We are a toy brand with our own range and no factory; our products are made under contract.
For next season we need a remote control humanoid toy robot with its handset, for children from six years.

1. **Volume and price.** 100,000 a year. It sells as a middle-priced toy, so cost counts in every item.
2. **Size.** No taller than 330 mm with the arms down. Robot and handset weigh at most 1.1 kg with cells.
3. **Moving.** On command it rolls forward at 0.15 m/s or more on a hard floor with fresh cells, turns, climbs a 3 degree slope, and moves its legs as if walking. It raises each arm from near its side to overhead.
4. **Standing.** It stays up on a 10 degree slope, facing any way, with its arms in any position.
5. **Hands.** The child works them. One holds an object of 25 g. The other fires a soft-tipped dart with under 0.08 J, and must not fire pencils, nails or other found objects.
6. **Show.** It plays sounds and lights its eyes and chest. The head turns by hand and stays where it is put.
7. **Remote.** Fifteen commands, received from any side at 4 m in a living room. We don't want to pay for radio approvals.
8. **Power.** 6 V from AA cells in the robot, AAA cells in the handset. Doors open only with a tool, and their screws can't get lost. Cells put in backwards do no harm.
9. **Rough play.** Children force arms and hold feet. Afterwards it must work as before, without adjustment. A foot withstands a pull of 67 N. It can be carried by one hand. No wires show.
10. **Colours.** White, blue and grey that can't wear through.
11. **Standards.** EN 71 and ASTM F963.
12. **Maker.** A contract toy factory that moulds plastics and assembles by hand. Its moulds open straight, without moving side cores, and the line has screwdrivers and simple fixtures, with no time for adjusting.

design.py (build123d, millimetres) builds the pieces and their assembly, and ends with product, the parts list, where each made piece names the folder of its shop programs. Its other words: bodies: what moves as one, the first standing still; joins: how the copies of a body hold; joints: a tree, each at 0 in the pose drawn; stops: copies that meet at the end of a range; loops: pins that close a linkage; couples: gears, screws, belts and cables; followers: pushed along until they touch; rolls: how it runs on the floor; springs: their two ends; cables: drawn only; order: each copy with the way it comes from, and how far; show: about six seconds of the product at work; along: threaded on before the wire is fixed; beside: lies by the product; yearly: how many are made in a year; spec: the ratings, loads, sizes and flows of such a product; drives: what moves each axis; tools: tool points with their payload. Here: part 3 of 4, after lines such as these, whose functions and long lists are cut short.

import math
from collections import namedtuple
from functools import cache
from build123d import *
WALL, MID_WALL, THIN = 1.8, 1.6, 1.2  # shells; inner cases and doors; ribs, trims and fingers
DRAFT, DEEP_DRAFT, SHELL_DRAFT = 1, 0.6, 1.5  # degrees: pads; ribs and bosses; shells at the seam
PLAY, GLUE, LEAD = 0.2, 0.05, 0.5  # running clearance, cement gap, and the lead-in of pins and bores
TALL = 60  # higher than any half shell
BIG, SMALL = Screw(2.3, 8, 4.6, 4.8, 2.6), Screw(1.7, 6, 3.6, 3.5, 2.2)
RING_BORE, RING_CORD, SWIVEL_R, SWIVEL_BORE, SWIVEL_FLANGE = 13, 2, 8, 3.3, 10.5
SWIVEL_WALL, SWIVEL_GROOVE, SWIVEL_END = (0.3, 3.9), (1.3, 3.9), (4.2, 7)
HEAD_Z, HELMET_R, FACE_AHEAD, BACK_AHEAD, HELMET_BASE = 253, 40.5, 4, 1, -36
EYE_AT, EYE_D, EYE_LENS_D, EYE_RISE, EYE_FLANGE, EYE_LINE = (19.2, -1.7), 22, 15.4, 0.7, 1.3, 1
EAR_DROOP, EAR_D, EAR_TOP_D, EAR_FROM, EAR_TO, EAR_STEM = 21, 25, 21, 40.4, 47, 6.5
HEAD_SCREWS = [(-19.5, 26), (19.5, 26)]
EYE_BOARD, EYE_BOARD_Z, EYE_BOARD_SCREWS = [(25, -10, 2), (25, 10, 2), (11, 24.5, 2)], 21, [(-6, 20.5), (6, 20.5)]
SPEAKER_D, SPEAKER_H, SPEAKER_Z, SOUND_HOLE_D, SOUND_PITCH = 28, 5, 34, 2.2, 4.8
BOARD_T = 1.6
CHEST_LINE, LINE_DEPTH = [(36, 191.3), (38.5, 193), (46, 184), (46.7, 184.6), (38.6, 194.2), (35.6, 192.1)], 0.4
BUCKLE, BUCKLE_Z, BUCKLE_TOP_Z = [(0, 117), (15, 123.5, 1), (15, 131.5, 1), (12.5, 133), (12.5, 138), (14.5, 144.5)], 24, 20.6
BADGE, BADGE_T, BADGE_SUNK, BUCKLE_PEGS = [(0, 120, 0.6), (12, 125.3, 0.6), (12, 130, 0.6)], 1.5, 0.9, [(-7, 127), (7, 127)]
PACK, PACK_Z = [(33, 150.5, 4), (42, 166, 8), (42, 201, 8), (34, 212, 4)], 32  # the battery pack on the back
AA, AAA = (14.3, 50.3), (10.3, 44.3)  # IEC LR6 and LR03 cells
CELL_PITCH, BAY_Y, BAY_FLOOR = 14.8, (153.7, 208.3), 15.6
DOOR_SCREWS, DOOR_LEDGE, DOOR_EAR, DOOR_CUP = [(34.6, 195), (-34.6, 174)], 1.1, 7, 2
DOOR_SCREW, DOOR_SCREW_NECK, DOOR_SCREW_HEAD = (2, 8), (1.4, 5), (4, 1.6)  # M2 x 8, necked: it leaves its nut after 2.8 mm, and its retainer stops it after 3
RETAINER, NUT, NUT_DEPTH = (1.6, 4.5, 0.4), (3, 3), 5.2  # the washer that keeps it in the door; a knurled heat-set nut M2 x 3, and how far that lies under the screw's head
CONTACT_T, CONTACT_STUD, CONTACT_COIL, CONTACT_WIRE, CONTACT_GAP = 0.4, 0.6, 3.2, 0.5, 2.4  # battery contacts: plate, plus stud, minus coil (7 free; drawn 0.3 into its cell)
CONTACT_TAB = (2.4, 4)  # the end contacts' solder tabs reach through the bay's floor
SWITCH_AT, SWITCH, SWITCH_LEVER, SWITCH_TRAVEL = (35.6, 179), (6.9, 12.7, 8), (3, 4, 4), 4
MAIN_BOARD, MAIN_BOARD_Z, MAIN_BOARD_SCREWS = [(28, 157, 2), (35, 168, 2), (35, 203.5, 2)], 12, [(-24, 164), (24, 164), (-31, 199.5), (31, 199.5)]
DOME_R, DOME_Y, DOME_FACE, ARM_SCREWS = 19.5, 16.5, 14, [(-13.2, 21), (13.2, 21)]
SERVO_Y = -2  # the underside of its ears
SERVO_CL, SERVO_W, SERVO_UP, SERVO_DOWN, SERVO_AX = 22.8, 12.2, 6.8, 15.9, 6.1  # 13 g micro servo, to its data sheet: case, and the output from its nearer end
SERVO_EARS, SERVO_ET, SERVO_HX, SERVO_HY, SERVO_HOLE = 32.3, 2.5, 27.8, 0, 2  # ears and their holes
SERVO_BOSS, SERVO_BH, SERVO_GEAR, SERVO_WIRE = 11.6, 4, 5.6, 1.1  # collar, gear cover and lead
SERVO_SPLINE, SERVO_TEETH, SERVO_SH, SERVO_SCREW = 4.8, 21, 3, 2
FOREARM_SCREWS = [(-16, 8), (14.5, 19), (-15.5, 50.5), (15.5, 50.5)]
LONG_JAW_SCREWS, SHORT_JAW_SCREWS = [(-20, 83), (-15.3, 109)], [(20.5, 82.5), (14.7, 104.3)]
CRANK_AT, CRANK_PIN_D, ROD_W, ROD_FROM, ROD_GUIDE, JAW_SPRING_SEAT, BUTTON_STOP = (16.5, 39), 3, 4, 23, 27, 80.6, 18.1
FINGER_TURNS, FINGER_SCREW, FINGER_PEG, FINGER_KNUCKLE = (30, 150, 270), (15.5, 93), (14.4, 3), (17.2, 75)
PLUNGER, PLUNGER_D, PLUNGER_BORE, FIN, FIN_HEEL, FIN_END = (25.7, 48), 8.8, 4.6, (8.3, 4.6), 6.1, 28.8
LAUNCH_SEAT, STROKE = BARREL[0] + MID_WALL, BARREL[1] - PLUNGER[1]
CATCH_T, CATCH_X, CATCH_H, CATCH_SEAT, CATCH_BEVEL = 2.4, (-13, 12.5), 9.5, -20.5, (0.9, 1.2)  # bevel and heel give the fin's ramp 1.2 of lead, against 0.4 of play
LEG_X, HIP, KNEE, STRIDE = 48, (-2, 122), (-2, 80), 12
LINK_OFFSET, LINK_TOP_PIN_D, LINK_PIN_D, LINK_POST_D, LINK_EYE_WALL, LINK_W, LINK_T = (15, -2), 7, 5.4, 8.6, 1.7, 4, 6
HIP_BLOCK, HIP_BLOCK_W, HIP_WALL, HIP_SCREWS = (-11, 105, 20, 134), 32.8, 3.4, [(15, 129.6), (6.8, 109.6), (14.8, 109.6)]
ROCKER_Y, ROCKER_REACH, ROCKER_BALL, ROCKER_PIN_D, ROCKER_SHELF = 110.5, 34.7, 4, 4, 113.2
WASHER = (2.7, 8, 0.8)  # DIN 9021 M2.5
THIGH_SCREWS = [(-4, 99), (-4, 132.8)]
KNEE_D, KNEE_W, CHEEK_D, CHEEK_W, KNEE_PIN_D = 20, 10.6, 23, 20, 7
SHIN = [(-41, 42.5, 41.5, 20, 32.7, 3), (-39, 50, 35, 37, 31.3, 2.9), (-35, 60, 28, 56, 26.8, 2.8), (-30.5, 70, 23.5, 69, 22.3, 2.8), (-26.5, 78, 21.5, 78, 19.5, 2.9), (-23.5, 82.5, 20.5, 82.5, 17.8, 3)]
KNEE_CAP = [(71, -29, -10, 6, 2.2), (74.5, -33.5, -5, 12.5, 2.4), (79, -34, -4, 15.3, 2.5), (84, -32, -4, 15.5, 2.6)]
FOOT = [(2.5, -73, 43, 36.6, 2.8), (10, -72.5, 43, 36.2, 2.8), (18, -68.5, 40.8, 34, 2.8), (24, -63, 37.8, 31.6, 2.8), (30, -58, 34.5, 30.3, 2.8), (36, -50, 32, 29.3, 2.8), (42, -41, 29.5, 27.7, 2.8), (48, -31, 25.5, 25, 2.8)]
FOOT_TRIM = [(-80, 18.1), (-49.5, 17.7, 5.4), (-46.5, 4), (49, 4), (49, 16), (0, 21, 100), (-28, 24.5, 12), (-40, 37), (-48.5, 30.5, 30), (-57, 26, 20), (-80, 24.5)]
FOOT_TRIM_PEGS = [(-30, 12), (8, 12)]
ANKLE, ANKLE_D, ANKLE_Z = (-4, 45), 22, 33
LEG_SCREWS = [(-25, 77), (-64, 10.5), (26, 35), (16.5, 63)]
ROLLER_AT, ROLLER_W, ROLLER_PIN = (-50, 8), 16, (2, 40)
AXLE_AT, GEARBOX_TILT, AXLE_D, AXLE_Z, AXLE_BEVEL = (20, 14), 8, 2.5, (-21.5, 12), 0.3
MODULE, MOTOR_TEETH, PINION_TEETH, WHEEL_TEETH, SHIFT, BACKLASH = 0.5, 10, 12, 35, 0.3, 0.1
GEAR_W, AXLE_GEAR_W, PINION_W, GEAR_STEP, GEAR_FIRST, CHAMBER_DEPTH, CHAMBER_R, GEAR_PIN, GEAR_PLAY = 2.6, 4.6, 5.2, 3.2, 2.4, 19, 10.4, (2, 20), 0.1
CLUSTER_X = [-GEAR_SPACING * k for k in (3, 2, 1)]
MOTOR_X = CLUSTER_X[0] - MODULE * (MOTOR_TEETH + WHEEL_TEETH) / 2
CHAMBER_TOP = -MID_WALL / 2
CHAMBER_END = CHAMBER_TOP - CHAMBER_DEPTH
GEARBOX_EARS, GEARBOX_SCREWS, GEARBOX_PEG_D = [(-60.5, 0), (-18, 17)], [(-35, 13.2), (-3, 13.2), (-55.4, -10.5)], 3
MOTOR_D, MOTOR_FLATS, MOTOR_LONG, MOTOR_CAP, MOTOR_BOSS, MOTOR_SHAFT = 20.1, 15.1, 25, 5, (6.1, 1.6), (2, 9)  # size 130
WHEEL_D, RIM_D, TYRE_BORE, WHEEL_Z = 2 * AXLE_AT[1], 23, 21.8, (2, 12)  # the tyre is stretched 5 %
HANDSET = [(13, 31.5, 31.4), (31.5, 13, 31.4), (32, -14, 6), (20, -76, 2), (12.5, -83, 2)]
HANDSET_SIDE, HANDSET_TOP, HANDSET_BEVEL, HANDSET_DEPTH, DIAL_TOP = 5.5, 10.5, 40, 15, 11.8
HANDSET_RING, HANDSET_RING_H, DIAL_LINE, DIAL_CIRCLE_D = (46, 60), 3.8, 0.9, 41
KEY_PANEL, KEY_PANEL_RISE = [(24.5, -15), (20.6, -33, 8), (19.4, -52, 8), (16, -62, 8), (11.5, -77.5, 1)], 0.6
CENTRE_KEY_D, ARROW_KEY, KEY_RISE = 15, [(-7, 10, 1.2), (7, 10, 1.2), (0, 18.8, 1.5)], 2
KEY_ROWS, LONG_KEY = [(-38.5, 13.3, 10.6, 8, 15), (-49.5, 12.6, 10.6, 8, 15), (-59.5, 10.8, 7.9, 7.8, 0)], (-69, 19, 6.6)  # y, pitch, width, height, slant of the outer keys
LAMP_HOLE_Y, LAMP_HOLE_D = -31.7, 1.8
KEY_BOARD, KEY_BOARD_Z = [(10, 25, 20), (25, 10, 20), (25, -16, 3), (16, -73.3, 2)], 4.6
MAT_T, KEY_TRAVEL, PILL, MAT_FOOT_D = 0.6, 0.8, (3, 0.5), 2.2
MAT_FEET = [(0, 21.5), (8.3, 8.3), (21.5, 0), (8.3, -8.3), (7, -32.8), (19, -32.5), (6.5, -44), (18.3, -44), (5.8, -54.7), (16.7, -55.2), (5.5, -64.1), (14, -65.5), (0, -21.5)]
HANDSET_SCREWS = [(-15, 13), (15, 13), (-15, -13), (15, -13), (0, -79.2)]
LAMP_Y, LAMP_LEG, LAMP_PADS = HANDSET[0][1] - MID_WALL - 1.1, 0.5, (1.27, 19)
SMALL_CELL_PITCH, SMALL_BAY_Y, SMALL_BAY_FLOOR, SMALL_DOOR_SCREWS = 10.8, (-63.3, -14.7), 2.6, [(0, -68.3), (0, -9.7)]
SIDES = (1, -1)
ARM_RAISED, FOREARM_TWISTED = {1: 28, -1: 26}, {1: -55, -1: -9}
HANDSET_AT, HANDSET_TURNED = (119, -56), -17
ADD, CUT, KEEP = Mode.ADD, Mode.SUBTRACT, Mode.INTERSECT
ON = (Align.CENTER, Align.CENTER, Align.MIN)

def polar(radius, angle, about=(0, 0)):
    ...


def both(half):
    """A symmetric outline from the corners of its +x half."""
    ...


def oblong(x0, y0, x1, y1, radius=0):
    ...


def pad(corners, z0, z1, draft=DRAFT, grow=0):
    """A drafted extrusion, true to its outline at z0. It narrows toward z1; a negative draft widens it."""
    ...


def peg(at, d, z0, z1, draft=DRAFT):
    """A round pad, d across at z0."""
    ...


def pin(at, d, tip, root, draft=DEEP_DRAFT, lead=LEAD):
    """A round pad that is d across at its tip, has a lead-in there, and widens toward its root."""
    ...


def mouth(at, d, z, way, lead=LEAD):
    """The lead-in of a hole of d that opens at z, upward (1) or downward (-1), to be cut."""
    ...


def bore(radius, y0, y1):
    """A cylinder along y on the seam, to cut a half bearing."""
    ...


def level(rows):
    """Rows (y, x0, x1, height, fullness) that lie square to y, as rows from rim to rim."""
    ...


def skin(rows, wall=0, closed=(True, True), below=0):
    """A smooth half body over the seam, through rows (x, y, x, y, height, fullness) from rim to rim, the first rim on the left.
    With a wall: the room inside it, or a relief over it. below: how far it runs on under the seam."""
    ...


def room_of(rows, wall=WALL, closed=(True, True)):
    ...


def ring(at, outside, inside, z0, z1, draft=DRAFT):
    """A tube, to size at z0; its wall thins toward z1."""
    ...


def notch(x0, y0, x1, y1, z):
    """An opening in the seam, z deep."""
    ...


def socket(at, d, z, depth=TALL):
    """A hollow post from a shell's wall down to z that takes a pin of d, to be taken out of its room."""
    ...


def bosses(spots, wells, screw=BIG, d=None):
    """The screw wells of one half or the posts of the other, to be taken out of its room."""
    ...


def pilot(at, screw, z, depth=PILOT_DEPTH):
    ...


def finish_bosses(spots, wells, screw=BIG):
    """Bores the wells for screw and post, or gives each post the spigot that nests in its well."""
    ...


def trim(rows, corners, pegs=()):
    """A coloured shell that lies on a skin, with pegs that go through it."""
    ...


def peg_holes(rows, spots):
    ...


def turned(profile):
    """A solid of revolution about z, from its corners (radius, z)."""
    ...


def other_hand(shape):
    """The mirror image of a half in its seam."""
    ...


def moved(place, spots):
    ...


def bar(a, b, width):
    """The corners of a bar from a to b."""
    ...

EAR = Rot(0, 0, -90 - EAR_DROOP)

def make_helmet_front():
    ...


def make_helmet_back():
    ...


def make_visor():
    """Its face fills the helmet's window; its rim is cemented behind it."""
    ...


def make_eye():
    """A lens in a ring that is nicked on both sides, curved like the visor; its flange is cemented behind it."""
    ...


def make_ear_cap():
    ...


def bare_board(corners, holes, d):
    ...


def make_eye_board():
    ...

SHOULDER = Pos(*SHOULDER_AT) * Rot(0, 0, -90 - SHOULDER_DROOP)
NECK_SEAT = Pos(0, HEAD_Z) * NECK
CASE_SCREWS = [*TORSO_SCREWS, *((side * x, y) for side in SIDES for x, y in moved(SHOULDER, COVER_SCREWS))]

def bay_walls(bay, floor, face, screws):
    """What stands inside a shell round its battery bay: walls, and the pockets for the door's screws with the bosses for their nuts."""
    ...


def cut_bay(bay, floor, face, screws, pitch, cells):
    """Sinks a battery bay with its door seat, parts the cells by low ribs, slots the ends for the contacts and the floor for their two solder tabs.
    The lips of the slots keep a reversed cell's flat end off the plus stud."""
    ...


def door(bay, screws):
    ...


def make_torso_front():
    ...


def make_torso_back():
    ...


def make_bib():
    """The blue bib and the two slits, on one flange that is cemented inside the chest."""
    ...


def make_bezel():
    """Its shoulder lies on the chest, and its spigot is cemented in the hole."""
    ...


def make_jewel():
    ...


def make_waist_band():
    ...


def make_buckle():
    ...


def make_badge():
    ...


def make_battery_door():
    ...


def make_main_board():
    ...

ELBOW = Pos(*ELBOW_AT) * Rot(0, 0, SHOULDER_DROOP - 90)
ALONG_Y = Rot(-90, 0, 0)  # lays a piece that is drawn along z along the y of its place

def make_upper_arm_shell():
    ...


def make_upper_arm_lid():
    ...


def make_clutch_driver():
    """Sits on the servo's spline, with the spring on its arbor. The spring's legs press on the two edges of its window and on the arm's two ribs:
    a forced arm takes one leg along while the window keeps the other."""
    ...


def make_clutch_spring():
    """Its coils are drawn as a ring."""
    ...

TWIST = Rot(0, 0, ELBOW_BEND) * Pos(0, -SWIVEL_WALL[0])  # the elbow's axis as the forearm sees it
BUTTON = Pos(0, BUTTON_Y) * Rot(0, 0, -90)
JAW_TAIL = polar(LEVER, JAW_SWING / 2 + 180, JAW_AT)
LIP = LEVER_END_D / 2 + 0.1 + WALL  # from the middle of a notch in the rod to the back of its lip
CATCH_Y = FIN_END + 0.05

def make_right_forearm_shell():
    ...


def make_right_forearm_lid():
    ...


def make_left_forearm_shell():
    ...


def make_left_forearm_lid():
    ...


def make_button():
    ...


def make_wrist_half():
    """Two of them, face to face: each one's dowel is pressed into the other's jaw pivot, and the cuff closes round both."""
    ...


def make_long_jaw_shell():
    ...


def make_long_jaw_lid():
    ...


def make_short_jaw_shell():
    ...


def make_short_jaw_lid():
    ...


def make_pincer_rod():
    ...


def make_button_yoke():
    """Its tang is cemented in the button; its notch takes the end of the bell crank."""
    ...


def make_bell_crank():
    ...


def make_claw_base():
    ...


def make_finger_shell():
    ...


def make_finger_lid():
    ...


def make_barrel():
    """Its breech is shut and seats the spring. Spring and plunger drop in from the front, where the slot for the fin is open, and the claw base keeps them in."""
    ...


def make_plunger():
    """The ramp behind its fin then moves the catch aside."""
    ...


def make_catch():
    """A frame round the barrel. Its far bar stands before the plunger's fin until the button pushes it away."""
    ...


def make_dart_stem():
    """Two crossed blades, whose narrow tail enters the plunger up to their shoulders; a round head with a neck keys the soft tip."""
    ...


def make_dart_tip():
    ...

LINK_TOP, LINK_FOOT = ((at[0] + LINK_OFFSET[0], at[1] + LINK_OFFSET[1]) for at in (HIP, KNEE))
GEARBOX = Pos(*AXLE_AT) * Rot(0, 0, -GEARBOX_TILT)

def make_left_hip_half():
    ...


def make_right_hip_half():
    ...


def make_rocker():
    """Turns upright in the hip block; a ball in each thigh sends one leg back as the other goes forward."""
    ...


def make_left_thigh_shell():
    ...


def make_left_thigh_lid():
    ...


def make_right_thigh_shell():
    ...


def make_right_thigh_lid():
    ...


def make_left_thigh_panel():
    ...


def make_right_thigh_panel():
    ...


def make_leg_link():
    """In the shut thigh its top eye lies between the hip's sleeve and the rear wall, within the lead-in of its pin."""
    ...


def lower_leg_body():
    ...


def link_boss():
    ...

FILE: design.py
@cache
def lower_leg_room():
    with BuildPart() as room:
        add([room_of(level(FOOT)), skin(SHIN, WALL, below=0.6)])
        add(skin(level(KNEE_CAP), WALL, below=0.7))
        add(Pos(*KNEE) * turned([(0, 1), (CHEEK_D / 2 - WALL, 1), (CHEEK_D / 2 - WALL - 0.3, CHEEK_W - 3), (CHEEK_D / 2 - 3.5, CHEEK_W - WALL), (0, CHEEK_W - WALL)]))
        add([socket(at, GEARBOX_PEG_D, MID_WALL / 2 + 0.1) for at in moved(GEARBOX, GEARBOX_EARS)], mode=CUT)
        add(socket(ROLLER_AT, ROLLER_PIN[0], ROLLER_W / 2 + PLAY, (ROLLER_PIN[1] - ROLLER_W) / 2), mode=CUT)
        add([link_boss(), pad(oblong(ROLLER_AT[0] - 1.5, 0, ROLLER_AT[0] + 1.5, ROLLER_AT[1] - 1.4), ROLLER_W / 2 + PLAY, TALL, -DEEP_DRAFT)], mode=CUT)
    return room.part


@cache
def lower_leg_half(inner):
    with BuildPart() as room:
        add(lower_leg_room())
        if not inner:
            add(peg(ANKLE, ANKLE_D - 2 * WALL, 20, ANKLE_Z - WALL, 5))
        add(bosses(LEG_SCREWS, wells=inner), mode=CUT)
    with BuildPart() as leg:
        add(lower_leg_body())
        if not inner:
            add(peg(ANKLE, ANKLE_D, 20, ANKLE_Z, 5))
            add(ring(ANKLE, ANKLE_D - 8, ANKLE_D - 10.5, ANKLE_Z - 0.5, ANKLE_Z + 1, -5), mode=CUT)
        add(room.part, mode=CUT)
        add(notch(KNEE[0] - CHEEK_D / 2 - 1.3, KNEE[1] - 1.5, LINK_FOOT[0] + LINK_PIN_D / 2 + LINK_EYE_WALL + 0.7, KNEE[1] + 15, KNEE_W + 0.4) - link_boss(), mode=CUT)
        add([pin(KNEE, KNEE_PIN_D - GLUE, KNEE_W - WALL - 1.5, CHEEK_W - 1, lead=0.8), pin(LINK_FOOT, LINK_PIN_D, 0, LINK_T / 2 + 1, lead=0.4)])
        wheel_way = notch(AXLE_AT[0] - 27, 0, AXLE_AT[0] + 11.5, 6, MID_WALL - CHAMBER_END + 0.6)
        add([wheel_way, notch(ROLLER_AT[0] - 8, 0, ROLLER_AT[0] + 8, 6, ROLLER_W / 2 + PLAY), peg(KNEE, KNEE_PIN_D - 4, KNEE_W, TALL, -DEEP_DRAFT), peg(LINK_FOOT, LINK_PIN_D - 2.4, LINK_T / 2 + 2, TALL, -DEEP_DRAFT), *peg_holes(level(FOOT), FOOT_TRIM_PEGS)], mode=CUT)
        finish_bosses(LEG_SCREWS, wells=inner)
    return leg.part


def make_left_leg_shell():
    return lower_leg_half(inner=False)


def make_left_leg_lid():
    return other_hand(lower_leg_half(inner=True))


def make_right_leg_shell():
    return other_hand(lower_leg_half(inner=False))


def make_right_leg_lid():
    return lower_leg_half(inner=True)


@cache
def make_foot_trim_left():
    return trim(level(FOOT), FOOT_TRIM, FOOT_TRIM_PEGS)


def make_foot_trim_right():
    return other_hand(make_foot_trim_left())


def spoked(radius, z0, z1, hub, bore_d):
    """A wheel with its web in the middle, drafted from there both ways."""
    middle, taper, web = (z0 + z1) / 2, (z1 - z0) / 2 * math.tan(math.radians(DRAFT)), MID_WALL / 2
    half = [(bore_d / 2, 1), (hub - taper, 1), (hub, 0), (radius - MID_WALL, 0), (radius - MID_WALL + taper, 1), (radius - taper, 1)]
    upper = [(r, z1 if end else middle + web) for r, end in half]
    return turned([*upper, (radius, middle), *((r, 2 * middle - z) for r, z in upper[::-1])])


def make_roller():
    with BuildPart() as roller:
        add(spoked(ROLLER_AT[1], -ROLLER_W / 2, ROLLER_W / 2, 2.6, ROLLER_PIN[0] + PLAY))
    return roller.part


# ---------------------------------------------------------------- foot drive
def gear(count, shift, z0, z1):
    """Involute teeth at 20 degrees, one of them on +x."""
    pitch, pressure = MODULE * count / 2, math.radians(20)
    base, root, tip = pitch * math.cos(pressure), pitch - MODULE * (1.25 - shift), pitch + MODULE * (1 + shift)
    involute = lambda a: math.tan(a) - a
    half = lambda r: math.degrees((math.pi / 2 + 2 * shift * math.tan(pressure)) / count - BACKLASH / 4 / pitch + involute(pressure) - involute(math.acos(min(base / r, 1))))
    foot = max(root, base)
    with BuildPart() as teeth:
        with BuildSketch(Plane.XY.offset(min(z0, z1))):
            with BuildLine():
                for at in (360 * k / count for k in range(count)):
                    flanks = [[polar(r, at + side * half(r)) for r in (foot, (2 * foot + tip) / 3, tip)] for side in (-1, 1)]
                    dips = [polar(root, at + half(foot)), polar(root, at + 360 / count - half(foot))] if root < base else []
                    ThreePointArc(flanks[0])
                    Line(flanks[0][2], flanks[1][2])
                    ThreePointArc(flanks[1])
                    Polyline(flanks[1][0], *dips, polar(foot, at + 360 / count - half(foot)))
            make_face()
        extrude(amount=abs(z1 - z0))
    return teeth.part


def gear_z(stage):
    """Where the large wheel of a stage begins, going down from the motor's face."""
    return CHAMBER_TOP - GEAR_FIRST - stage * GEAR_STEP


def make_motor_pinion():
    with BuildPart() as pinion:
        add(gear(MOTOR_TEETH, SHIFT, 0, -PINION_W))
        Hole(MOTOR_SHAFT[0] / 2 - 0.02)
        add(mouth((0, 0), MOTOR_SHAFT[0], 0, 1, 0.15), mode=CUT)
    return pinion.part


def make_cluster_gear():
    with BuildPart() as cluster:
        add([gear(WHEEL_TEETH, -SHIFT, 0, -GEAR_W), gear(PINION_TEETH, SHIFT, -GEAR_W, -GEAR_W - PINION_W)])
        Hole((GEAR_PIN[0] + GEAR_PLAY) / 2)
        add(mouth((0, 0), GEAR_PIN[0] + GEAR_PLAY, 0, 1, 0.3), mode=CUT)
    return cluster.part


def make_axle_gear():
    with BuildPart() as wheel:
        add([gear(WHEEL_TEETH, -SHIFT, 0, -AXLE_GEAR_W), peg((0, 0), AXLE_D + 2 * MID_WALL, -AXLE_GEAR_W, CHAMBER_END + PLAY - gear_z(3), 0)])
        Hole(AXLE_D / 2 - 0.02)
        add([mouth((0, 0), AXLE_D, 0, 1, 0.3), ring((0, 0), MODULE * WHEEL_TEETH - 4.5, AXLE_D + 2 * MID_WALL, -AXLE_GEAR_W, -WALL)], mode=CUT)
    return wheel.part


CHAMBER = [(MOTOR_X - MOTOR_FLATS / 2 - 0.6, -CHAMBER_R, 5), (CHAMBER_R, -CHAMBER_R, 9.7), (CHAMBER_R, CHAMBER_R, 9.7), (MOTOR_X - MOTOR_FLATS / 2 - 0.6, CHAMBER_R, 5)]
SLEEVE_D = 4.3


def motor_pad(z0, z1, grow):
    """The outline of the motor's can, drafted, standing where the motor does."""
    return peg((MOTOR_X, 0), MOTOR_D + 2 * grow, z0, z1, DEEP_DRAFT) & pad(oblong(MOTOR_X - MOTOR_FLATS / 2, -20, MOTOR_X + MOTOR_FLATS / 2, 20), z0, z1, DEEP_DRAFT, grow)


def make_motor_plate():
    """Takes the motor's boss and the sleeve of the first gear's pin, and so fixes the first mesh. The sleeve's play lies on the side
    that the teeth don't push toward: 11.35 between centres at most, a contact ratio of 1.26."""
    face, seats = CHAMBER_TOP - MOTOR_BOSS[1], (((MOTOR_X, 0), MOTOR_BOSS[0] + GLUE), ((CLUSTER_X[0] - PLAY / 4, 0), SLEEVE_D + PLAY))
    with BuildPart() as plate:
        add(pad(oblong(MOTOR_X - MOTOR_FLATS / 2, 1 - CHAMBER_R, CLUSTER_X[0] + SLEEVE_D, CHAMBER_R - 1, 5), CHAMBER_TOP, face))
        add([peg(at, d, 0, face - 1, 0) + mouth(at, d, CHAMBER_TOP, 1, 0.3) for at, d in seats], mode=CUT)
    return plate.part


@cache
def make_left_gearbox_case():
    top, rear = -CHAMBER_TOP, CHAMBER_TOP + MOTOR_LONG + 0.05
    pin_end = CHAMBER_TOP - (CHAMBER_DEPTH - GEAR_PIN[1]) / 2 + 0.1
    with BuildPart() as case:
        add([pad(CHAMBER, 0, top, 0, MID_WALL), pad(CHAMBER, 0, CHAMBER_END, DEEP_DRAFT, MID_WALL), *(peg(at, BIG.post + 0.4, 0, CHAMBER_END, DEEP_DRAFT) for at in GEARBOX_SCREWS)])
        add([pad(bar(at, (max(at[0], MOTOR_X), 0), 7), CHAMBER_TOP, top, 0) + peg(at, 7, CHAMBER_TOP, top, 0) for at in GEARBOX_EARS])
        add([pin(at, GEARBOX_PEG_D - 0.1, side * 5, 0) for at in GEARBOX_EARS for side in SIDES])
        add([motor_pad(0, rear + MID_WALL, MID_WALL), peg((0, 0), AXLE_D + 2 * MID_WALL, 0, WHEEL_Z[0] - PLAY, 0)])
        add(pad(CHAMBER, CHAMBER_TOP, CHAMBER_END - 1, -DEEP_DRAFT), mode=CUT)
        add([peg((x, 0), SLEEVE_D, gear_z(k) + PLAY, 0, -DEEP_DRAFT) for k, x in enumerate(CLUSTER_X)])
        add(peg((0, 0), AXLE_D + 2.2, gear_z(3) + PLAY, 0, -DEEP_DRAFT))
        add([motor_pad(CHAMBER_TOP - 4, rear, 0.29), pad(oblong(MOTOR_X - 3.3, -8, MOTOR_X + 3.3, 8, 1.5), rear - 1, rear + 3, 0), peg((0, 0), AXLE_D + GEAR_PLAY, WHEEL_Z[0], CHAMBER_END, -DEEP_DRAFT)], mode=CUT)
        add([*(peg((x, 0), GEAR_PIN[0] + 0.02, pin_end, CHAMBER_END, -DEEP_DRAFT) for x in CLUSTER_X), *(pilot(at, BIG, CHAMBER_END) for at in GEARBOX_SCREWS)], mode=CUT)
    return case.part


def make_right_gearbox_case():
    return other_hand(make_left_gearbox_case())


@cache
def make_left_gearbox_lid():
    outside, pin_end = CHAMBER_END - MID_WALL, CHAMBER_END + (CHAMBER_DEPTH - GEAR_PIN[1]) / 2 - 0.1
    with BuildPart() as lid:
        add([pad(CHAMBER, CHAMBER_END, outside, 30, MID_WALL - 0.1), *(peg(at, BIG.head + 0.6, outside, CHAMBER_END, 0) for at in GEARBOX_SCREWS)])
        add(pad(CHAMBER, CHAMBER_END, CHAMBER_END + 1, 5, 0.1) - pad(CHAMBER, CHAMBER_END, CHAMBER_END + 2, -5, -0.9))  # a lip locates it in the case
        add([peg((x, 0), SLEEVE_D, gear_z(k) - GEAR_W - PINION_W - PLAY, CHAMBER_END - 0.5, -DEEP_DRAFT) for k, x in enumerate(CLUSTER_X)])
        add([peg((MOTOR_X, side * 6.3), 2.6, CHAMBER_TOP - MOTOR_BOSS[1] - 0.05, CHAMBER_END - 0.5, -DEEP_DRAFT) for side in SIDES])  # these hold the motor's plate, and so the motor
        add([*(peg((x, 0), GEAR_PIN[0] + 0.02, pin_end, 0, -DEEP_DRAFT) for x in CLUSTER_X), peg((0, 0), AXLE_D + GEAR_PLAY, outside - 1, 0, 0), *(peg(at, BIG.d + PLAY, outside - 1, 0, 0) for at in GEARBOX_SCREWS)], mode=CUT)
        add([mouth((0, 0), AXLE_D + GEAR_PLAY, CHAMBER_END, 1, 0.3), *(mouth((x, 0), GEAR_PIN[0] + 0.1, gear_z(k) - GEAR_W - PINION_W - PLAY, 1, 0.3) for k, x in enumerate(CLUSTER_X))], mode=CUT)
    return lid.part


def make_right_gearbox_lid():
    return other_hand(make_left_gearbox_lid())


def make_axle():
    """Knurled under the gear and the wheel."""
    with BuildPart() as axle:
        add(peg((0, 0), AXLE_D, *AXLE_Z, 0))
        chamfer(axle.edges().filter_by(GeomType.CIRCLE), AXLE_BEVEL)
    return axle.part

def make_wheel():
    with BuildPart() as wheel:
        add(spoked(RIM_D / 2, *WHEEL_Z, 3, AXLE_D - 0.04))
    return wheel.part


def make_tyre():
    with BuildPart() as tyre:
        add(ring((0, 0), WHEEL_D, TYRE_BORE, *WHEEL_Z, 0))
        fillet(tyre.edges().filter_by(GeomType.CIRCLE).group_by(SortBy.RADIUS)[-1], 1)
    return tyre.part


# ---------------------------------------------------------------- handset
SMALL_BAY = oblong(-SMALL_CELL_PITCH, SMALL_BAY_Y[0], SMALL_CELL_PITCH, SMALL_BAY_Y[1], 1)
MAT_Z, MAT_TOP = KEY_BOARD_Z + BOARD_T, HANDSET_TOP - MID_WALL - 0.1
Key = namedtuple("Key", "at corners top")


def keys():
    """The fifteen keys: middle, outline and the height of the face that each stands in."""
    placed = lambda place, corners: [(*at, corner[2]) for at, corner in zip(moved(place, [c[:2] for c in corners]), corners)]
    rounded = lambda x, y, w, h, slant=0: Key((x, y), placed(Pos(x, y) * Rot(0, 0, slant), oblong(-w / 2, -h / 2, w / 2, h / 2, h)), DIAL_TOP if y == 0 else HANDSET_TOP + KEY_PANEL_RISE)
    arrows = [Key(polar(ARROW_KEY[0][1] + 3, 90 + turn), placed(Rot(0, 0, turn), ARROW_KEY), DIAL_TOP) for turn in range(0, 360, 90)]
    return [rounded(0, 0, CENTRE_KEY_D, CENTRE_KEY_D), *arrows, *(rounded(k * pitch, y, w, h, k * slant) for y, pitch, w, h, slant in KEY_ROWS for k in (-1, 0, 1)), rounded(0, *LONG_KEY)]


def bevelled(side, top, wall=0):
    """The handset's body from the seam up: an upright side, then a bevel."""
    inward, z0 = wall * math.tan(math.radians(HANDSET_BEVEL / 2)), -0.5 * bool(wall)
    shape = [(x, y, max(r, 7)) for x, y, r in both(HANDSET)]
    return [pad(shape, z0, side - inward, 2, -wall), pad(shape, side - inward, top - wall, HANDSET_BEVEL, -wall - (side - inward - z0) * math.tan(math.radians(2)))]


def make_handset_top():
    dial, rim = HANDSET_RING[0] - 2 * GLUE, HANDSET_RING[1]
    with BuildPart() as room:
        add([*bevelled(HANDSET_SIDE, HANDSET_TOP, MID_WALL), peg((0, 0), rim - 2 * MID_WALL, 1, HANDSET_TOP - MID_WALL)])
        add(bosses(HANDSET_SCREWS, wells=False), mode=CUT)
    with BuildPart() as top:
        add([*bevelled(HANDSET_SIDE, HANDSET_TOP), peg((0, 0), rim, 1, HANDSET_TOP), peg((0, 0), dial, HANDSET_TOP - 1, DIAL_TOP, 0)])
        add(pad(both(KEY_PANEL), HANDSET_TOP, HANDSET_TOP + KEY_PANEL_RISE, 20) - peg((0, 0), rim + PLAY, HANDSET_TOP - 1, DIAL_TOP, -DRAFT))
        add([room.part, ring((0, 0), DIAL_CIRCLE_D + DIAL_LINE, DIAL_CIRCLE_D - DIAL_LINE, DIAL_TOP - LINE_DEPTH, DIAL_TOP + 1, -DRAFT)], mode=CUT)
        with Locations((0, 0, DIAL_TOP - LINE_DEPTH)), PolarLocations(CENTRE_KEY_D / 2 + 2, 4, 45):
            Box(dial / 2, DIAL_LINE, 1, align=(Align.MIN, Align.CENTER, Align.MIN), mode=CUT)
        add([*(pad(key.corners, HANDSET_TOP - MID_WALL - 0.5, DIAL_TOP + 1, -DRAFT, PLAY) for key in keys()), peg((0, LAMP_HOLE_Y), LAMP_HOLE_D, MAT_Z, TALL, 0), bore(1.55, 27, 35)], mode=CUT)
        finish_bosses(HANDSET_SCREWS, wells=False)
    return top.part


def make_handset_bottom():
    side = HANDSET_DEPTH - HANDSET_TOP + HANDSET_SIDE
    with BuildPart() as room:
        add(bevelled(side, HANDSET_DEPTH, MID_WALL))
        add([*bay_walls(SMALL_BAY, SMALL_BAY_FLOOR, HANDSET_DEPTH, SMALL_DOOR_SCREWS), *bosses(HANDSET_SCREWS, wells=True)], mode=CUT)
    with BuildPart() as bottom:
        add(bevelled(side, HANDSET_DEPTH))
        add([room.part, bore(1.55, 27, 35)], mode=CUT)
        finish_bosses(HANDSET_SCREWS, wells=True)
        add([ring(at, BIG.head + 2 * THIN, BIG.post + 0.3, 0, -KEY_BOARD_Z) for at in HANDSET_SCREWS[:4]])  # these carry the board
        add(pad(oblong(-0.8, SMALL_BAY_Y[0] - 1, 0.8, SMALL_BAY_Y[0] + 28), SMALL_BAY_FLOOR - 1, -KEY_BOARD_Z))
        cut_bay(SMALL_BAY, SMALL_BAY_FLOOR, HANDSET_DEPTH, SMALL_DOOR_SCREWS, SMALL_CELL_PITCH, 2)
        mirror(about=Plane.XY, mode=Mode.REPLACE)
    return bottom.part


def make_handset_ring():
    inner, outer, high = HANDSET_RING[0] / 2, HANDSET_RING[1] / 2, HANDSET_RING_H
    middle = (inner + outer) / 2
    with BuildPart() as bead:
        with BuildSketch(Plane.XZ):
            with BuildLine():
                Polyline((inner + 0.03, 1.3), (inner, 0), (inner + 1.6, 0), (middle - 0.8, high - 2), (middle + 0.8, high - 2), (outer - 1.6, 0), (outer, 0), (outer - 0.03, 1.3))
                ThreePointArc((outer - 0.03, 1.3), (middle, high), (inner + 0.03, 1.3))
            make_face()
        revolve(axis=Axis.Z)
    return bead.part


def make_key_mat():
    """A thin sheet on feet: it gives between them, and a key presses its conductive pill on the board."""
    under = MAT_TOP - MAT_T
    with BuildPart() as mat:
        add(pad(both(KEY_BOARD), under, MAT_TOP, 0, -0.8))
        add([pad(key.corners, MAT_TOP, key.top + KEY_RISE - 0.5, 2) for key in keys()])
        add([pad(key.corners, key.top + KEY_RISE - 0.5, key.top + KEY_RISE, 50, (MAT_TOP + 0.5 - key.top - KEY_RISE) * math.tan(math.radians(2))) for key in keys()])
        add([*(peg(at, MAT_FOOT_D, under, MAT_Z, 3) for at in both(MAT_FEET)), *(peg(key.at, PILL[0] + 0.6, under, MAT_Z + KEY_TRAVEL + PILL[1], 3) for key in keys())])
        add([*(peg(at, BIG.post + 0.6, 0, TALL, 0) for at in HANDSET_SCREWS[:4]), peg((0, LAMP_HOLE_Y), LAMP_HOLE_D + 0.6, 0, TALL, 0)], mode=CUT)
    return mat.part


def make_key_board():
    return bare_board(both(KEY_BOARD), HANDSET_SCREWS[:4], BIG.post + 0.4)


def make_handset_door():
    return door(SMALL_BAY, SMALL_DOOR_SCREWS)


# ---------------------------------------------------------------- springs, drawn as tubes of their fitted length
Spring = namedtuple("Spring", "wire outer coils free fitted")
JAW_SPRING = Spring(0.7, 8.4, 4, 17, JAW_SPRING_SEAT - JAW_TAIL[1] - LIP)  # 11 N shut, 15 N open: 1.1 to 1.4 N at each jaw's tip
LAUNCH_SPRING = Spring(0.5, 8, 7, 31, PLUNGER[0] - LAUNCH_SEAT)
CATCH_SPRING = Spring(0.4, 4.4, 5, 10, CATCH_X[0] - CATCH_SEAT)


def coil(spring):
    with BuildPart() as tube:
        Cylinder(spring.outer / 2, spring.fitted, align=ON)
        Hole(spring.outer / 2 - spring.wire)
    return tube.part


def make_jaw_spring():
    return coil(JAW_SPRING)


def make_launch_spring():
    return coil(LAUNCH_SPRING)


def make_catch_spring():
    return coil(CATCH_SPRING)


# ---------------------------------------------------------------- bought parts
def tapping_screw(screw):
    r, head, high = screw.d / 2, 0.95 * screw.d, 0.83 * screw.d
    with BuildPart() as pan_head:
        add(turned([(0, -screw.length), (0.2 * r, -screw.length), (r, 0.8 * screw.d - screw.length), (r, 0), (head, 0), (head, 0.58 * high), (0.66 * head, high), (0, high)]))
        with Locations((0, 0, high)):
            for turn in (0, 90):
                Box(screw.d, 0.22 * screw.d, high, rotation=(0, 0, turn), mode=CUT)
    return pan_head.part


def make_screw():
    return tapping_screw(BIG)


def make_small_screw():
    return tapping_screw(SMALL)


def make_door_screw():
    (d, length), (neck, necked), (head, high) = DOOR_SCREW, DOOR_SCREW_NECK, DOOR_SCREW_HEAD
    with BuildPart() as captive:
        add(turned([(0, -length), (d / 2 - 0.25, -length), (d / 2, 0.25 - length), (d / 2, -necked), (neck / 2, -necked), (neck / 2, 0), (head / 2, 0), (head / 2, 0.58 * high), (0.33 * head, high), (0, high)]))
        with Locations((0, 0, high)):
            for turn in (0, 90):
                Box(d, 0.22 * d, high, rotation=(0, 0, turn), mode=CUT)
    return captive.part


def make_retainer():
    with BuildPart() as retainer:
        Cylinder(RETAINER[1] / 2, RETAINER[2], align=ON)
        Hole(RETAINER[0] / 2)
    return retainer.part


def make_door_nut():
    with BuildPart() as nut:
        with BuildSketch():
            Circle(NUT[0] / 2)
        extrude(amount=-NUT[1])
        Hole(DOOR_SCREW[0] / 2)
    return nut.part


def make_washer():
    with BuildPart() as washer:
        Cylinder(WASHER[1] / 2, WASHER[2], align=ON)
        Hole(WASHER[0] / 2)
    return washer.part


def dowel(d, length):
    with BuildPart() as rod:
        Cylinder(d / 2, length, align=ON)
        chamfer(rod.edges().filter_by(GeomType.CIRCLE), 0.2)
    return rod.part


def make_gear_pin():
    return dowel(*GEAR_PIN)


def make_roller_pin():
    return dowel(*ROLLER_PIN)


def make_friction_ring():
    with BuildPart() as o_ring:
        Torus((RING_BORE + RING_CORD) / 2, RING_CORD / 2)
    return o_ring.part


def make_motor():
    with BuildPart() as motor:
        for less, z0, z1 in ((0, 0, MOTOR_CAP - MOTOR_LONG), (1, MOTOR_CAP - MOTOR_LONG, -MOTOR_LONG)):  # the can and its end cap
            with BuildSketch(Plane.XY.offset(z0)):
                Circle((MOTOR_D - less) / 2)
                Rectangle(MOTOR_D + 1, MOTOR_FLATS - less, mode=KEEP)
            extrude(amount=z1 - z0)
        fillet(motor.faces().sort_by(Axis.Z)[-1].edges(), 0.9)
        add([peg((0, 0), MOTOR_BOSS[0], 0, MOTOR_BOSS[1], 0), peg((0, 0), MOTOR_BOSS[0], -MOTOR_LONG, -MOTOR_LONG - 1.5, 0)])
        add(peg((0, 0), MOTOR_SHAFT[0] + 0.04, -2.6, 3, 0), mode=CUT)
        with Locations(*((side * 0.33 * MOTOR_D, 0, -MOTOR_LONG - 1.5) for side in SIDES)):
            Box(0.4, 2, 3)
    return motor.part


def make_motor_shaft():
    with BuildPart() as shaft:
        add(peg((0, 0), MOTOR_SHAFT[0], -2.5, MOTOR_SHAFT[1], 0))
        chamfer(shaft.edges().group_by(Axis.Z)[-1], 0.2)
    return shaft.part


def make_servo():
    mid = SERVO_AX - SERVO_CL / 2
    with BuildPart() as case:
        with Locations((mid, 0, (SERVO_UP - SERVO_DOWN) / 2)):
            Box(SERVO_CL, SERVO_W, SERVO_UP + SERVO_DOWN)
        fillet(case.edges().filter_by(Axis.Z), SERVO_W * 0.05)
        for z in (SERVO_UP - 0.28 * (SERVO_UP + SERVO_DOWN) * 0.5, 0.25 * SERVO_UP - 0.75 * SERVO_DOWN):  # seams between lid, middle and floor
            with BuildSketch(Plane.XY.offset(z)):
                with Locations((mid, 0)):
                    Rectangle(SERVO_CL + 1, SERVO_W + 1)
                    Rectangle(SERVO_CL - 0.5, SERVO_W - 0.5, mode=Mode.SUBTRACT)
            extrude(amount=0.25, mode=Mode.SUBTRACT)
        with BuildSketch():
            with Locations((mid, 0)):
                RectangleRounded(SERVO_EARS, SERVO_W, SERVO_W * 0.08)
                with Locations(*[(x, y) for x in (-SERVO_HX / 2, SERVO_HX / 2) for y in (-SERVO_HY / 2, SERVO_HY / 2)]):
                    Circle(SERVO_HOLE / 2, mode=Mode.SUBTRACT)
        extrude(amount=SERVO_ET)
        with Locations((0, 0, SERVO_UP + SERVO_BH / 2)):
            Cylinder(SERVO_BOSS / 2, SERVO_BH)
        with Locations((-SERVO_BOSS / 2 - SERVO_GEAR * 0.15, 0, SERVO_UP + SERVO_BH / 2)):
            Cylinder(SERVO_GEAR / 2, SERVO_BH)
        with Locations((0, 0, SERVO_UP + SERVO_BH)):
            Hole(SERVO_SPLINE / 2 + 0.2, 2)
        with Locations((SERVO_AX, 0, 4 - SERVO_DOWN)):
            Box(3, 3 * SERVO_WIRE + 0.6, SERVO_WIRE + 0.6, mode=Mode.SUBTRACT)  # where the lead comes out
    return case.part


def make_servo_output():
    low, top = SERVO_UP + SERVO_BH - 2, SERVO_UP + SERVO_BH + SERVO_SH
    with BuildPart() as output:
        with Locations((0, 0, (low + top) / 2)):
            Cylinder(SERVO_SPLINE / 2, top - low)
        with Locations((0, 0, top - SERVO_SH / 2 + 0.2)):
            with PolarLocations(SERVO_SPLINE / 2, SERVO_TEETH):
                Box(0.1 * SERVO_SPLINE, 1.3 * SERVO_SPLINE / SERVO_TEETH, SERVO_SH - 0.4, mode=Mode.SUBTRACT)  # between the teeth
        with Locations((0, 0, top)):
            Hole(SERVO_SCREW / 2, SERVO_SH + 1)
    return output.part


def make_speaker():
    r = SPEAKER_D / 2
    with BuildPart() as speaker:
        add(turned([(0, -1.2), (r - 9, -2), (r - 2, -0.6), (r - 2, 0), (r, 0), (r, -1.1), (r - 2.3, -1.1), (r - 2.6, -3.1), (6.75, -3.1), (6.75, -SPEAKER_H), (0, -SPEAKER_H)]))
    return speaker.part


def make_switch():
    with BuildPart() as body:
        Box(*SWITCH, align=(Align.CENTER, Align.CENTER, Align.MAX))
        Box(SWITCH_LEVER[0] + PLAY, SWITCH_LEVER[1] + SWITCH_TRAVEL + 0.1, 2, mode=CUT)
        with Locations((0, 0, -SWITCH[2] - 1.6)), GridLocations(1, 4.7, 1, 3):
            Box(0.4, 1.2, 3.2)
    return body.part


def make_switch_lever():
    with BuildPart() as lever:
        with Locations((0, -SWITCH_TRAVEL / 2, -0.95)):
            Box(*SWITCH_LEVER[:2], SWITCH_LEVER[2] + 0.95, align=ON)
    return lever.part


def dry_cell(d, length):
    with BuildPart() as cell:
        Cylinder(d / 2, length - 1.2, align=ON)
        chamfer(cell.edges().filter_by(GeomType.CIRCLE), 0.4)
        Cylinder(0.18 * d, length, align=ON)
    return cell.part


def make_cell():
    return dry_cell(*AA)


def make_small_cell():
    return dry_cell(*AAA)


def contact(pitch, poles):
    """A contact plate on z = 0 with a stud for each "+" and a conical coil for each "-"; a single one has a solder tab."""
    with BuildPart() as plate:
        with BuildSketch():
            RectangleRounded(pitch * len(poles) - CONTACT_GAP, pitch - 0.5, 1)
            if len(poles) == 1:
                Rectangle(CONTACT_TAB[0], pitch / 2 - 0.25 + CONTACT_TAB[1], align=(Align.CENTER, Align.MAX))
        extrude(amount=CONTACT_T)
        for k, pole in enumerate(poles):
            with Locations((pitch * (k - (len(poles) - 1) / 2), 0, CONTACT_T)):
                Cone(0.3 * pitch, 0.18 * pitch, CONTACT_STUD if pole == "+" else CONTACT_COIL, align=ON)
                if pole == "-":
                    Cone(0.3 * pitch - CONTACT_WIRE, 0.18 * pitch - CONTACT_WIRE, CONTACT_COIL, align=ON, mode=CUT)
    return plate.part


def make_bridge_contact():
    return contact(CELL_PITCH, "+-")


def make_plus_contact():
    return contact(CELL_PITCH, "+")


def make_minus_contact():
    return contact(CELL_PITCH, "-")


def make_small_bridge_contact():
    return contact(SMALL_CELL_PITCH, "+-")


def make_small_plus_contact():
    return contact(SMALL_CELL_PITCH, "+")


def make_small_minus_contact():
    return contact(SMALL_CELL_PITCH, "-")


def make_key_pill():
    with BuildPart() as pill:
        Cylinder(PILL[0] / 2, PILL[1], align=ON)
    return pill.part


def make_infrared_lamp():
    with BuildPart() as lamp:
        Cylinder(1.9, 1, align=ON)
        Cylinder(1.5, 5.16, align=ON)
        fillet(lamp.edges().group_by(Axis.Z)[-1], 1.45)
        with Locations(*((side * LAMP_PADS[0], 0, LAMP_PADS[1] - LAMP_Y) for side in SIDES)):  # its legs, bent up to the board
            Box(LAMP_LEG, LAMP_LEG, LAMP_Y - LAMP_PADS[1], align=ON)
            Box(LAMP_LEG, KEY_BOARD_Z, LAMP_LEG, align=(Align.CENTER, Align.MAX, Align.MIN))
    return lamp.part


# ---------------------------------------------------------------- where everything is: +x is the robot's left, -y its front
FRONTAL, SAGITTAL, OVER = Plane.XZ.location, Plane.YZ.location, Rot(0, 180, 0)
OUTWARD = {1: Rot(0, 0, 0), -1: OVER}
HEAD = FRONTAL * Pos(0, HEAD_Z)
SHOULDERS = {side: FRONTAL * OUTWARD[side] * SHOULDER for side in SIDES}
ARMS = {side: SHOULDERS[side] * Rot(0, -side * ARM_RAISED[side], 0) for side in SIDES}
FOREARMS = {side: ARMS[side] * ELBOW * Rot(0, -side * FOREARM_TWISTED[side], 0) * TWIST.inverse() for side in SIDES}
CLAW, PINCER = FOREARMS[1], FOREARMS[-1]
CLAW_FINGERS = [CLAW * Rot(0, turn, 0) for turn in FINGER_TURNS]
SWIVELS = [FRONTAL * NECK_SEAT, *(ARMS[side] * ELBOW for side in SIDES)]
LEGS = {side: SAGITTAL * Pos(0, 0, side * LEG_X) for side in SIDES}
FEET = {side: LEGS[side] * GEARBOX for side in SIDES}
DRIVES = {side: FEET[side] * Rot(90 - 90 * side, 0, 0) for side in SIDES}  # mirror images: wheel and motor lie outboard in each foot
MOTORS = {side: DRIVES[side] * Pos(MOTOR_X, 0, CHAMBER_TOP) * OVER * Rot(0, 0, 90) for side in SIDES}
HIP_PEGS = {side: LEGS[side] * Pos(*HIP) * OUTWARD[side] * Pos(0, 0, PLAY) for side in SIDES}
SWITCH_PLACE = FRONTAL * Pos(*SWITCH_AT, WALL - PACK_Z) * OVER
SPEAKER = HEAD * Pos(0, 0, -SPEAKER_Z) * OVER
REMOTE = Pos(*HANDSET_AT, HANDSET_DEPTH) * Rot(0, 0, HANDSET_TURNED)
SPRINGS = {
    "jaw": PINCER * Pos(0, JAW_SPRING_SEAT - JAW_SPRING.fitted) * ALONG_Y,
    "launch": CLAW * Pos(0, LAUNCH_SEAT) * ALONG_Y,
    "catch": CLAW * Pos(CATCH_SEAT, CATCH_Y + CATCH_T / 2) * Rot(0, 90, 0),
}
Battery = namedtuple("Battery", "cells bridges plus minus")


def battery(place, ends, floor, pitch, cell, count):
    """The places of cells in series, every other one turned round, and of their contacts."""
    facing = lambda x, y, way: place * Plane((x, y, -floor - pitch / 2 + 0.25), x_dir=(-1, 0, 0), z_dir=(0, way, 0)).location
    end = lambda k, top: facing(pitch * (k - (count - 1) / 2), ends[top], 1 - 2 * top)
    cells = [end(k, k % 2) * Pos(0, 0, ends[1] - ends[0] - CONTACT_T - CONTACT_STUD - cell[1]) for k in range(count)]
    return Battery(cells, [end(k + 0.5, k % 2) for k in range(count - 1)], end(0, 1), end(count - 1, 1))


BATTERY = battery(FRONTAL, BAY_Y, BAY_FLOOR, CELL_PITCH, AA, 4)
SMALL_BATTERY = battery(REMOTE, SMALL_BAY_Y, SMALL_BAY_FLOOR, SMALL_CELL_PITCH, AAA, 2)


def screwed(place, spots, z):
    """The places of screws whose heads bear at z, on the side of the seam that z is on."""
    return [place * Pos(*at, z) * OUTWARD[math.copysign(1, z)] for at in spots]


DOOR_HEADS, SMALL_DOOR_HEADS = screwed(FRONTAL, DOOR_SCREWS, DOOR_CUP - PACK_Z), screwed(REMOTE, SMALL_DOOR_SCREWS, DOOR_CUP - HANDSET_DEPTH)

if __name__ == "__main__":
    screw, small_screw, door_screw, retainer, door_nut = make_screw(), make_small_screw(), make_door_screw(), make_retainer(), make_door_nut()
    eye, ear_cap, waist_band, friction_ring = make_eye(), make_ear_cap(), make_waist_band(), make_friction_ring()
    cell, small_cell, bridge_contact = make_cell(), make_small_cell(), make_bridge_contact()
    servo, servo_output, clutch_driver, clutch_spring = make_servo(), make_servo_output(), make_clutch_driver(), make_clutch_spring()
    upper_arm_shell, upper_arm_lid, button, wrist_half = make_upper_arm_shell(), make_upper_arm_lid(), make_button(), make_wrist_half()
    finger_shell, finger_lid, leg_link, washer = make_finger_shell(), make_finger_lid(), make_leg_link(), make_washer()
    foot_trim_left, foot_trim_right, roller, roller_pin = make_foot_trim_left(), make_foot_trim_right(), make_roller(), make_roller_pin()
    motor, motor_shaft, motor_plate, motor_pinion = make_motor(), make_motor_shaft(), make_motor_plate(), make_motor_pinion()
    gear_pin, cluster_gear, axle_gear, axle, wheel, tyre = make_gear_pin(), make_cluster_gear(), make_axle_gear(), make_axle(), make_wheel(), make_tyre()
    key_pill = make_key_pill()
    assembly = Compound(children=[
        FRONTAL * make_torso_front(),  # Torso front-1
        FRONTAL * make_torso_back(),  # Torso back-1
        *[place * screw for place in screwed(FRONTAL, CASE_SCREWS, -BIG.seat)],  # Torso screw
        FRONTAL * make_bib(),  # Bib-1
        FRONTAL * make_bezel(),  # Bezel-1
        FRONTAL * make_jewel(),  # Jewel-1
        *[FRONTAL * OUTWARD[side] * waist_band for side in SIDES],  # Waist band
        FRONTAL * make_buckle(),  # Buckle-1
        FRONTAL * Pos(0, 0, BUCKLE_Z - BADGE_SUNK) * make_badge(),  # Badge-1
        FRONTAL * Pos(0, 0, MAIN_BOARD_Z) * make_main_board(),  # Main board-1
        *[FRONTAL * Pos(*at, MAIN_BOARD_Z) * OVER * screw for at in MAIN_BOARD_SCREWS],  # Board screw
        SWITCH_PLACE * make_switch(),  # Switch-1
        SWITCH_PLACE * make_switch_lever(),  # Switch lever-1
        *[place * cell for place in BATTERY.cells],  # Cell
        *[place * bridge_contact for place in BATTERY.bridges],  # Bridge contact
        BATTERY.plus * make_plus_contact(),  # Plus contact-1
        BATTERY.minus * make_minus_contact(),  # Minus contact-1
        FRONTAL * Pos(0, 0, -PACK_Z) * make_battery_door(),  # Battery door-1
        *[place * door_screw for place in DOOR_HEADS],  # Door screw
        *[place * Pos(0, 0, -MID_WALL - RETAINER[2]) * retainer for place in DOOR_HEADS + SMALL_DOOR_HEADS],  # Retainer
        *[place * Pos(0, 0, -NUT_DEPTH) * door_nut for place in DOOR_HEADS + SMALL_DOOR_HEADS],  # Door nut
        HEAD * make_helmet_front(),  # Helmet front-1
        HEAD * make_helmet_back(),  # Helmet back-1
        *[place * screw for place in screwed(HEAD, HEAD_SCREWS, -BIG.seat)],  # Helmet screw
        HEAD * make_visor(),  # Visor-1
        *[HEAD * Rot(0, 0, math.degrees(math.atan2(EYE_AT[1], side * EYE_AT[0]))) * eye for side in SIDES],  # Eye
        *[HEAD * OUTWARD[side] * EAR * Pos(0, EAR_FROM) * ALONG_Y * ear_cap for side in SIDES],  # Ear cap
        HEAD * Pos(0, 0, EYE_BOARD_Z) * make_eye_board(),  # Eye board-1
        *[HEAD * Pos(*at, EYE_BOARD_Z) * OVER * screw for at in EYE_BOARD_SCREWS],  # Eye board screw
        SPEAKER * make_speaker(),  # Speaker-1
        *[place * Pos(0, sum(SWIVEL_GROOVE) / 2) * ALONG_Y * friction_ring for place in SWIVELS],  # Friction ring
        *[SHOULDERS[side] * Pos(0, SERVO_Y) * ALONG_Y * Rot(0, 0, 180) * servo for side in SIDES],  # Servo
        *[ARMS[side] * Pos(0, SERVO_Y) * ALONG_Y * servo_output for side in SIDES],  # Servo output
        *[ARMS[side] * ALONG_Y * clutch_driver for side in SIDES],  # Clutch driver
        *[ARMS[side] * ALONG_Y * clutch_spring for side in SIDES],  # Clutch spring
        *[ARMS[side] * upper_arm_shell for side in SIDES],  # Upper arm shell
        *[ARMS[side] * upper_arm_lid for side in SIDES],  # Upper arm lid
        *[place * screw for side in SIDES for place in screwed(ARMS[side], ARM_SCREWS, -BIG.seat)],  # Arm screw
        CLAW * make_left_forearm_shell(),  # Left forearm shell-1
        CLAW * make_left_forearm_lid(),  # Left forearm lid-1
        PINCER * make_right_forearm_shell(),  # Right forearm shell-1
        PINCER * make_right_forearm_lid(),  # Right forearm lid-1
        *[place * screw for side in SIDES for place in screwed(FOREARMS[side], FOREARM_SCREWS, -side * BIG.seat)],  # Forearm screw
        *[FOREARMS[side] * BUTTON * ALONG_Y * button for side in SIDES],  # Button
        *[PINCER * OUTWARD[side] * wrist_half for side in SIDES],  # Wrist half
        PINCER * make_long_jaw_shell(),  # Long jaw shell-1
        PINCER * make_long_jaw_lid(),  # Long jaw lid-1
        PINCER * make_short_jaw_shell(),  # Short jaw shell-1
        PINCER * make_short_jaw_lid(),  # Short jaw lid-1
        *[place * small_screw for place in screwed(PINCER, LONG_JAW_SCREWS + SHORT_JAW_SCREWS, SMALL.seat)],  # Jaw screw
        PINCER * make_pincer_rod(),  # Pincer rod-1
        PINCER * make_button_yoke(),  # Button yoke-1
        PINCER * make_bell_crank(),  # Bell crank-1
        SPRINGS["jaw"] * make_jaw_spring(),  # Jaw spring-1
        CLAW * ALONG_Y * make_claw_base(),  # Claw base-1
        *[place * finger_shell for place in CLAW_FINGERS],  # Finger shell
        *[place * finger_lid for place in CLAW_FINGERS],  # Finger lid
        *[place * Pos(*FINGER_SCREW, -SMALL.seat) * OVER * small_screw for place in CLAW_FINGERS],  # Finger screw
        CLAW * ALONG_Y * make_barrel(),  # Barrel-1
        CLAW * ALONG_Y * make_plunger(),  # Plunger-1
        CLAW * ALONG_Y * make_catch(),  # Catch-1
        SPRINGS["launch"] * make_launch_spring(),  # Launch spring-1
        SPRINGS["catch"] * make_catch_spring(),  # Catch spring-1
        CLAW * make_dart_stem(),  # Dart stem-1
        CLAW * ALONG_Y * make_dart_tip(),  # Dart tip-1
        SAGITTAL * make_left_hip_half(),  # Left hip half-1
        SAGITTAL * make_right_hip_half(),  # Right hip half-1
        *[place * screw for place in screwed(SAGITTAL, HIP_SCREWS, -BIG.seat)],  # Hip block screw
        Pos(0, HIP[0], ROCKER_Y) * make_rocker(),  # Rocker-1
        *[HIP_PEGS[side] * washer for side in SIDES],  # Hip washer
        *[HIP_PEGS[side] * Pos(0, 0, WASHER[2]) * screw for side in SIDES],  # Hip screw
        LEGS[1] * make_left_thigh_shell(),  # Left thigh shell-1
        LEGS[1] * make_left_thigh_lid(),  # Left thigh lid-1
        LEGS[1] * make_left_thigh_panel(),  # Left thigh panel-1
        LEGS[-1] * make_right_thigh_shell(),  # Right thigh shell-1
        LEGS[-1] * make_right_thigh_lid(),  # Right thigh lid-1
        LEGS[-1] * make_right_thigh_panel(),  # Right thigh panel-1
        *[place * screw for side in SIDES for place in screwed(LEGS[side], THIGH_SCREWS, -side * BIG.seat)],  # Thigh screw
        *[LEGS[side] * leg_link for side in SIDES],  # Leg link
        LEGS[1] * make_left_leg_shell(),  # Left leg shell-1
        LEGS[1] * make_left_leg_lid(),  # Left leg lid-1
        LEGS[-1] * make_right_leg_shell(),  # Right leg shell-1
        LEGS[-1] * make_right_leg_lid(),  # Right leg lid-1
        *[place * screw for side in SIDES for place in screwed(LEGS[side], LEG_SCREWS, -side * BIG.seat)],  # Leg screw
        *[LEGS[side] * foot_trim_left for side in SIDES],  # Foot trim left
        *[LEGS[side] * foot_trim_right for side in SIDES],  # Foot trim right
        *[LEGS[side] * Pos(*ROLLER_AT) * roller for side in SIDES],  # Roller
        *[LEGS[side] * Pos(*ROLLER_AT, -ROLLER_PIN[1] / 2) * roller_pin for side in SIDES],  # Roller pin

        FEET[1] * make_left_gearbox_case(),  # Left gearbox case-1
        FEET[-1] * make_right_gearbox_case(),  # Right gearbox case-1
        FEET[1] * make_left_gearbox_lid(),  # Left gearbox lid-1
        FEET[-1] * make_right_gearbox_lid(),  # Right gearbox lid-1
        *[place * screw for side in SIDES for place in screwed(FEET[side], GEARBOX_SCREWS, side * (CHAMBER_END - MID_WALL))],  # Gearbox screw
        *[MOTORS[side] * motor for side in SIDES],  # Motor
        *[MOTORS[side] * motor_shaft for side in SIDES],  # Motor shaft
        *[DRIVES[side] * motor_plate for side in SIDES],  # Motor plate
        *[DRIVES[side] * Pos(MOTOR_X, 0, gear_z(0) + 0.5) * motor_pinion for side in SIDES],  # Motor pinion
        *[DRIVES[side] * Pos(x, 0, CHAMBER_TOP - (CHAMBER_DEPTH + GEAR_PIN[1]) / 2) * gear_pin for side in SIDES for x in CLUSTER_X],  # Gear pin
        *[DRIVES[side] * Pos(x, 0, gear_z(k)) * cluster_gear for side in SIDES for k, x in enumerate(CLUSTER_X)],  # Cluster gear
        *[DRIVES[side] * Pos(0, 0, gear_z(3)) * axle_gear for side in SIDES],  # Axle gear
        *[DRIVES[side] * axle for side in SIDES],  # Axle
        *[DRIVES[side] * wheel for side in SIDES],  # Wheel
        *[DRIVES[side] * tyre for side in SIDES],  # Tyre
        REMOTE * make_handset_top(),  # Handset top-1
        REMOTE * make_handset_bottom(),  # Handset bottom-1
        *[place * screw for place in screwed(REMOTE, HANDSET_SCREWS, -BIG.seat)],  # Handset screw
        REMOTE * Pos(0, 0, HANDSET_TOP) * make_handset_ring(),  # Handset ring-1
        REMOTE * make_key_mat(),  # Key mat-1
        *[REMOTE * Pos(*key.at, MAT_Z + KEY_TRAVEL) * key_pill for key in keys()],  # Key pill
        REMOTE * Pos(0, 0, KEY_BOARD_Z) * make_key_board(),  # Key board-1
        REMOTE * Pos(0, LAMP_Y) * ALONG_Y * make_infrared_lamp(),  # Infrared lamp-1
        *[place * small_cell for place in SMALL_BATTERY.cells],  # Small cell
        SMALL_BATTERY.bridges[0] * make_small_bridge_contact(),  # Small bridge contact-1
        SMALL_BATTERY.plus * make_small_plus_contact(),  # Small plus contact-1
        SMALL_BATTERY.minus * make_small_minus_contact(),  # Small minus contact-1
        REMOTE * Pos(0, 0, -HANDSET_DEPTH) * make_handset_door(),  # Handset door-1
        *[place * door_screw for place in SMALL_DOOR_HEADS],  # Handset door screw
    ])


# ---------------------------------------------------------------- the product
WHITE, GREY, BLUE, BLACK, NATURAL = "#f4f4f2 plastic", "#55585c plastic", "#0c47a8 plastic", "#101012 plastic", "#e9e6dc plastic"
POM, NAMES = "acetal (POM)", {1: "left", -1: "right"}
X, Y, Z = (1, 0, 0), (0, 1, 0), (0, 0, 1)
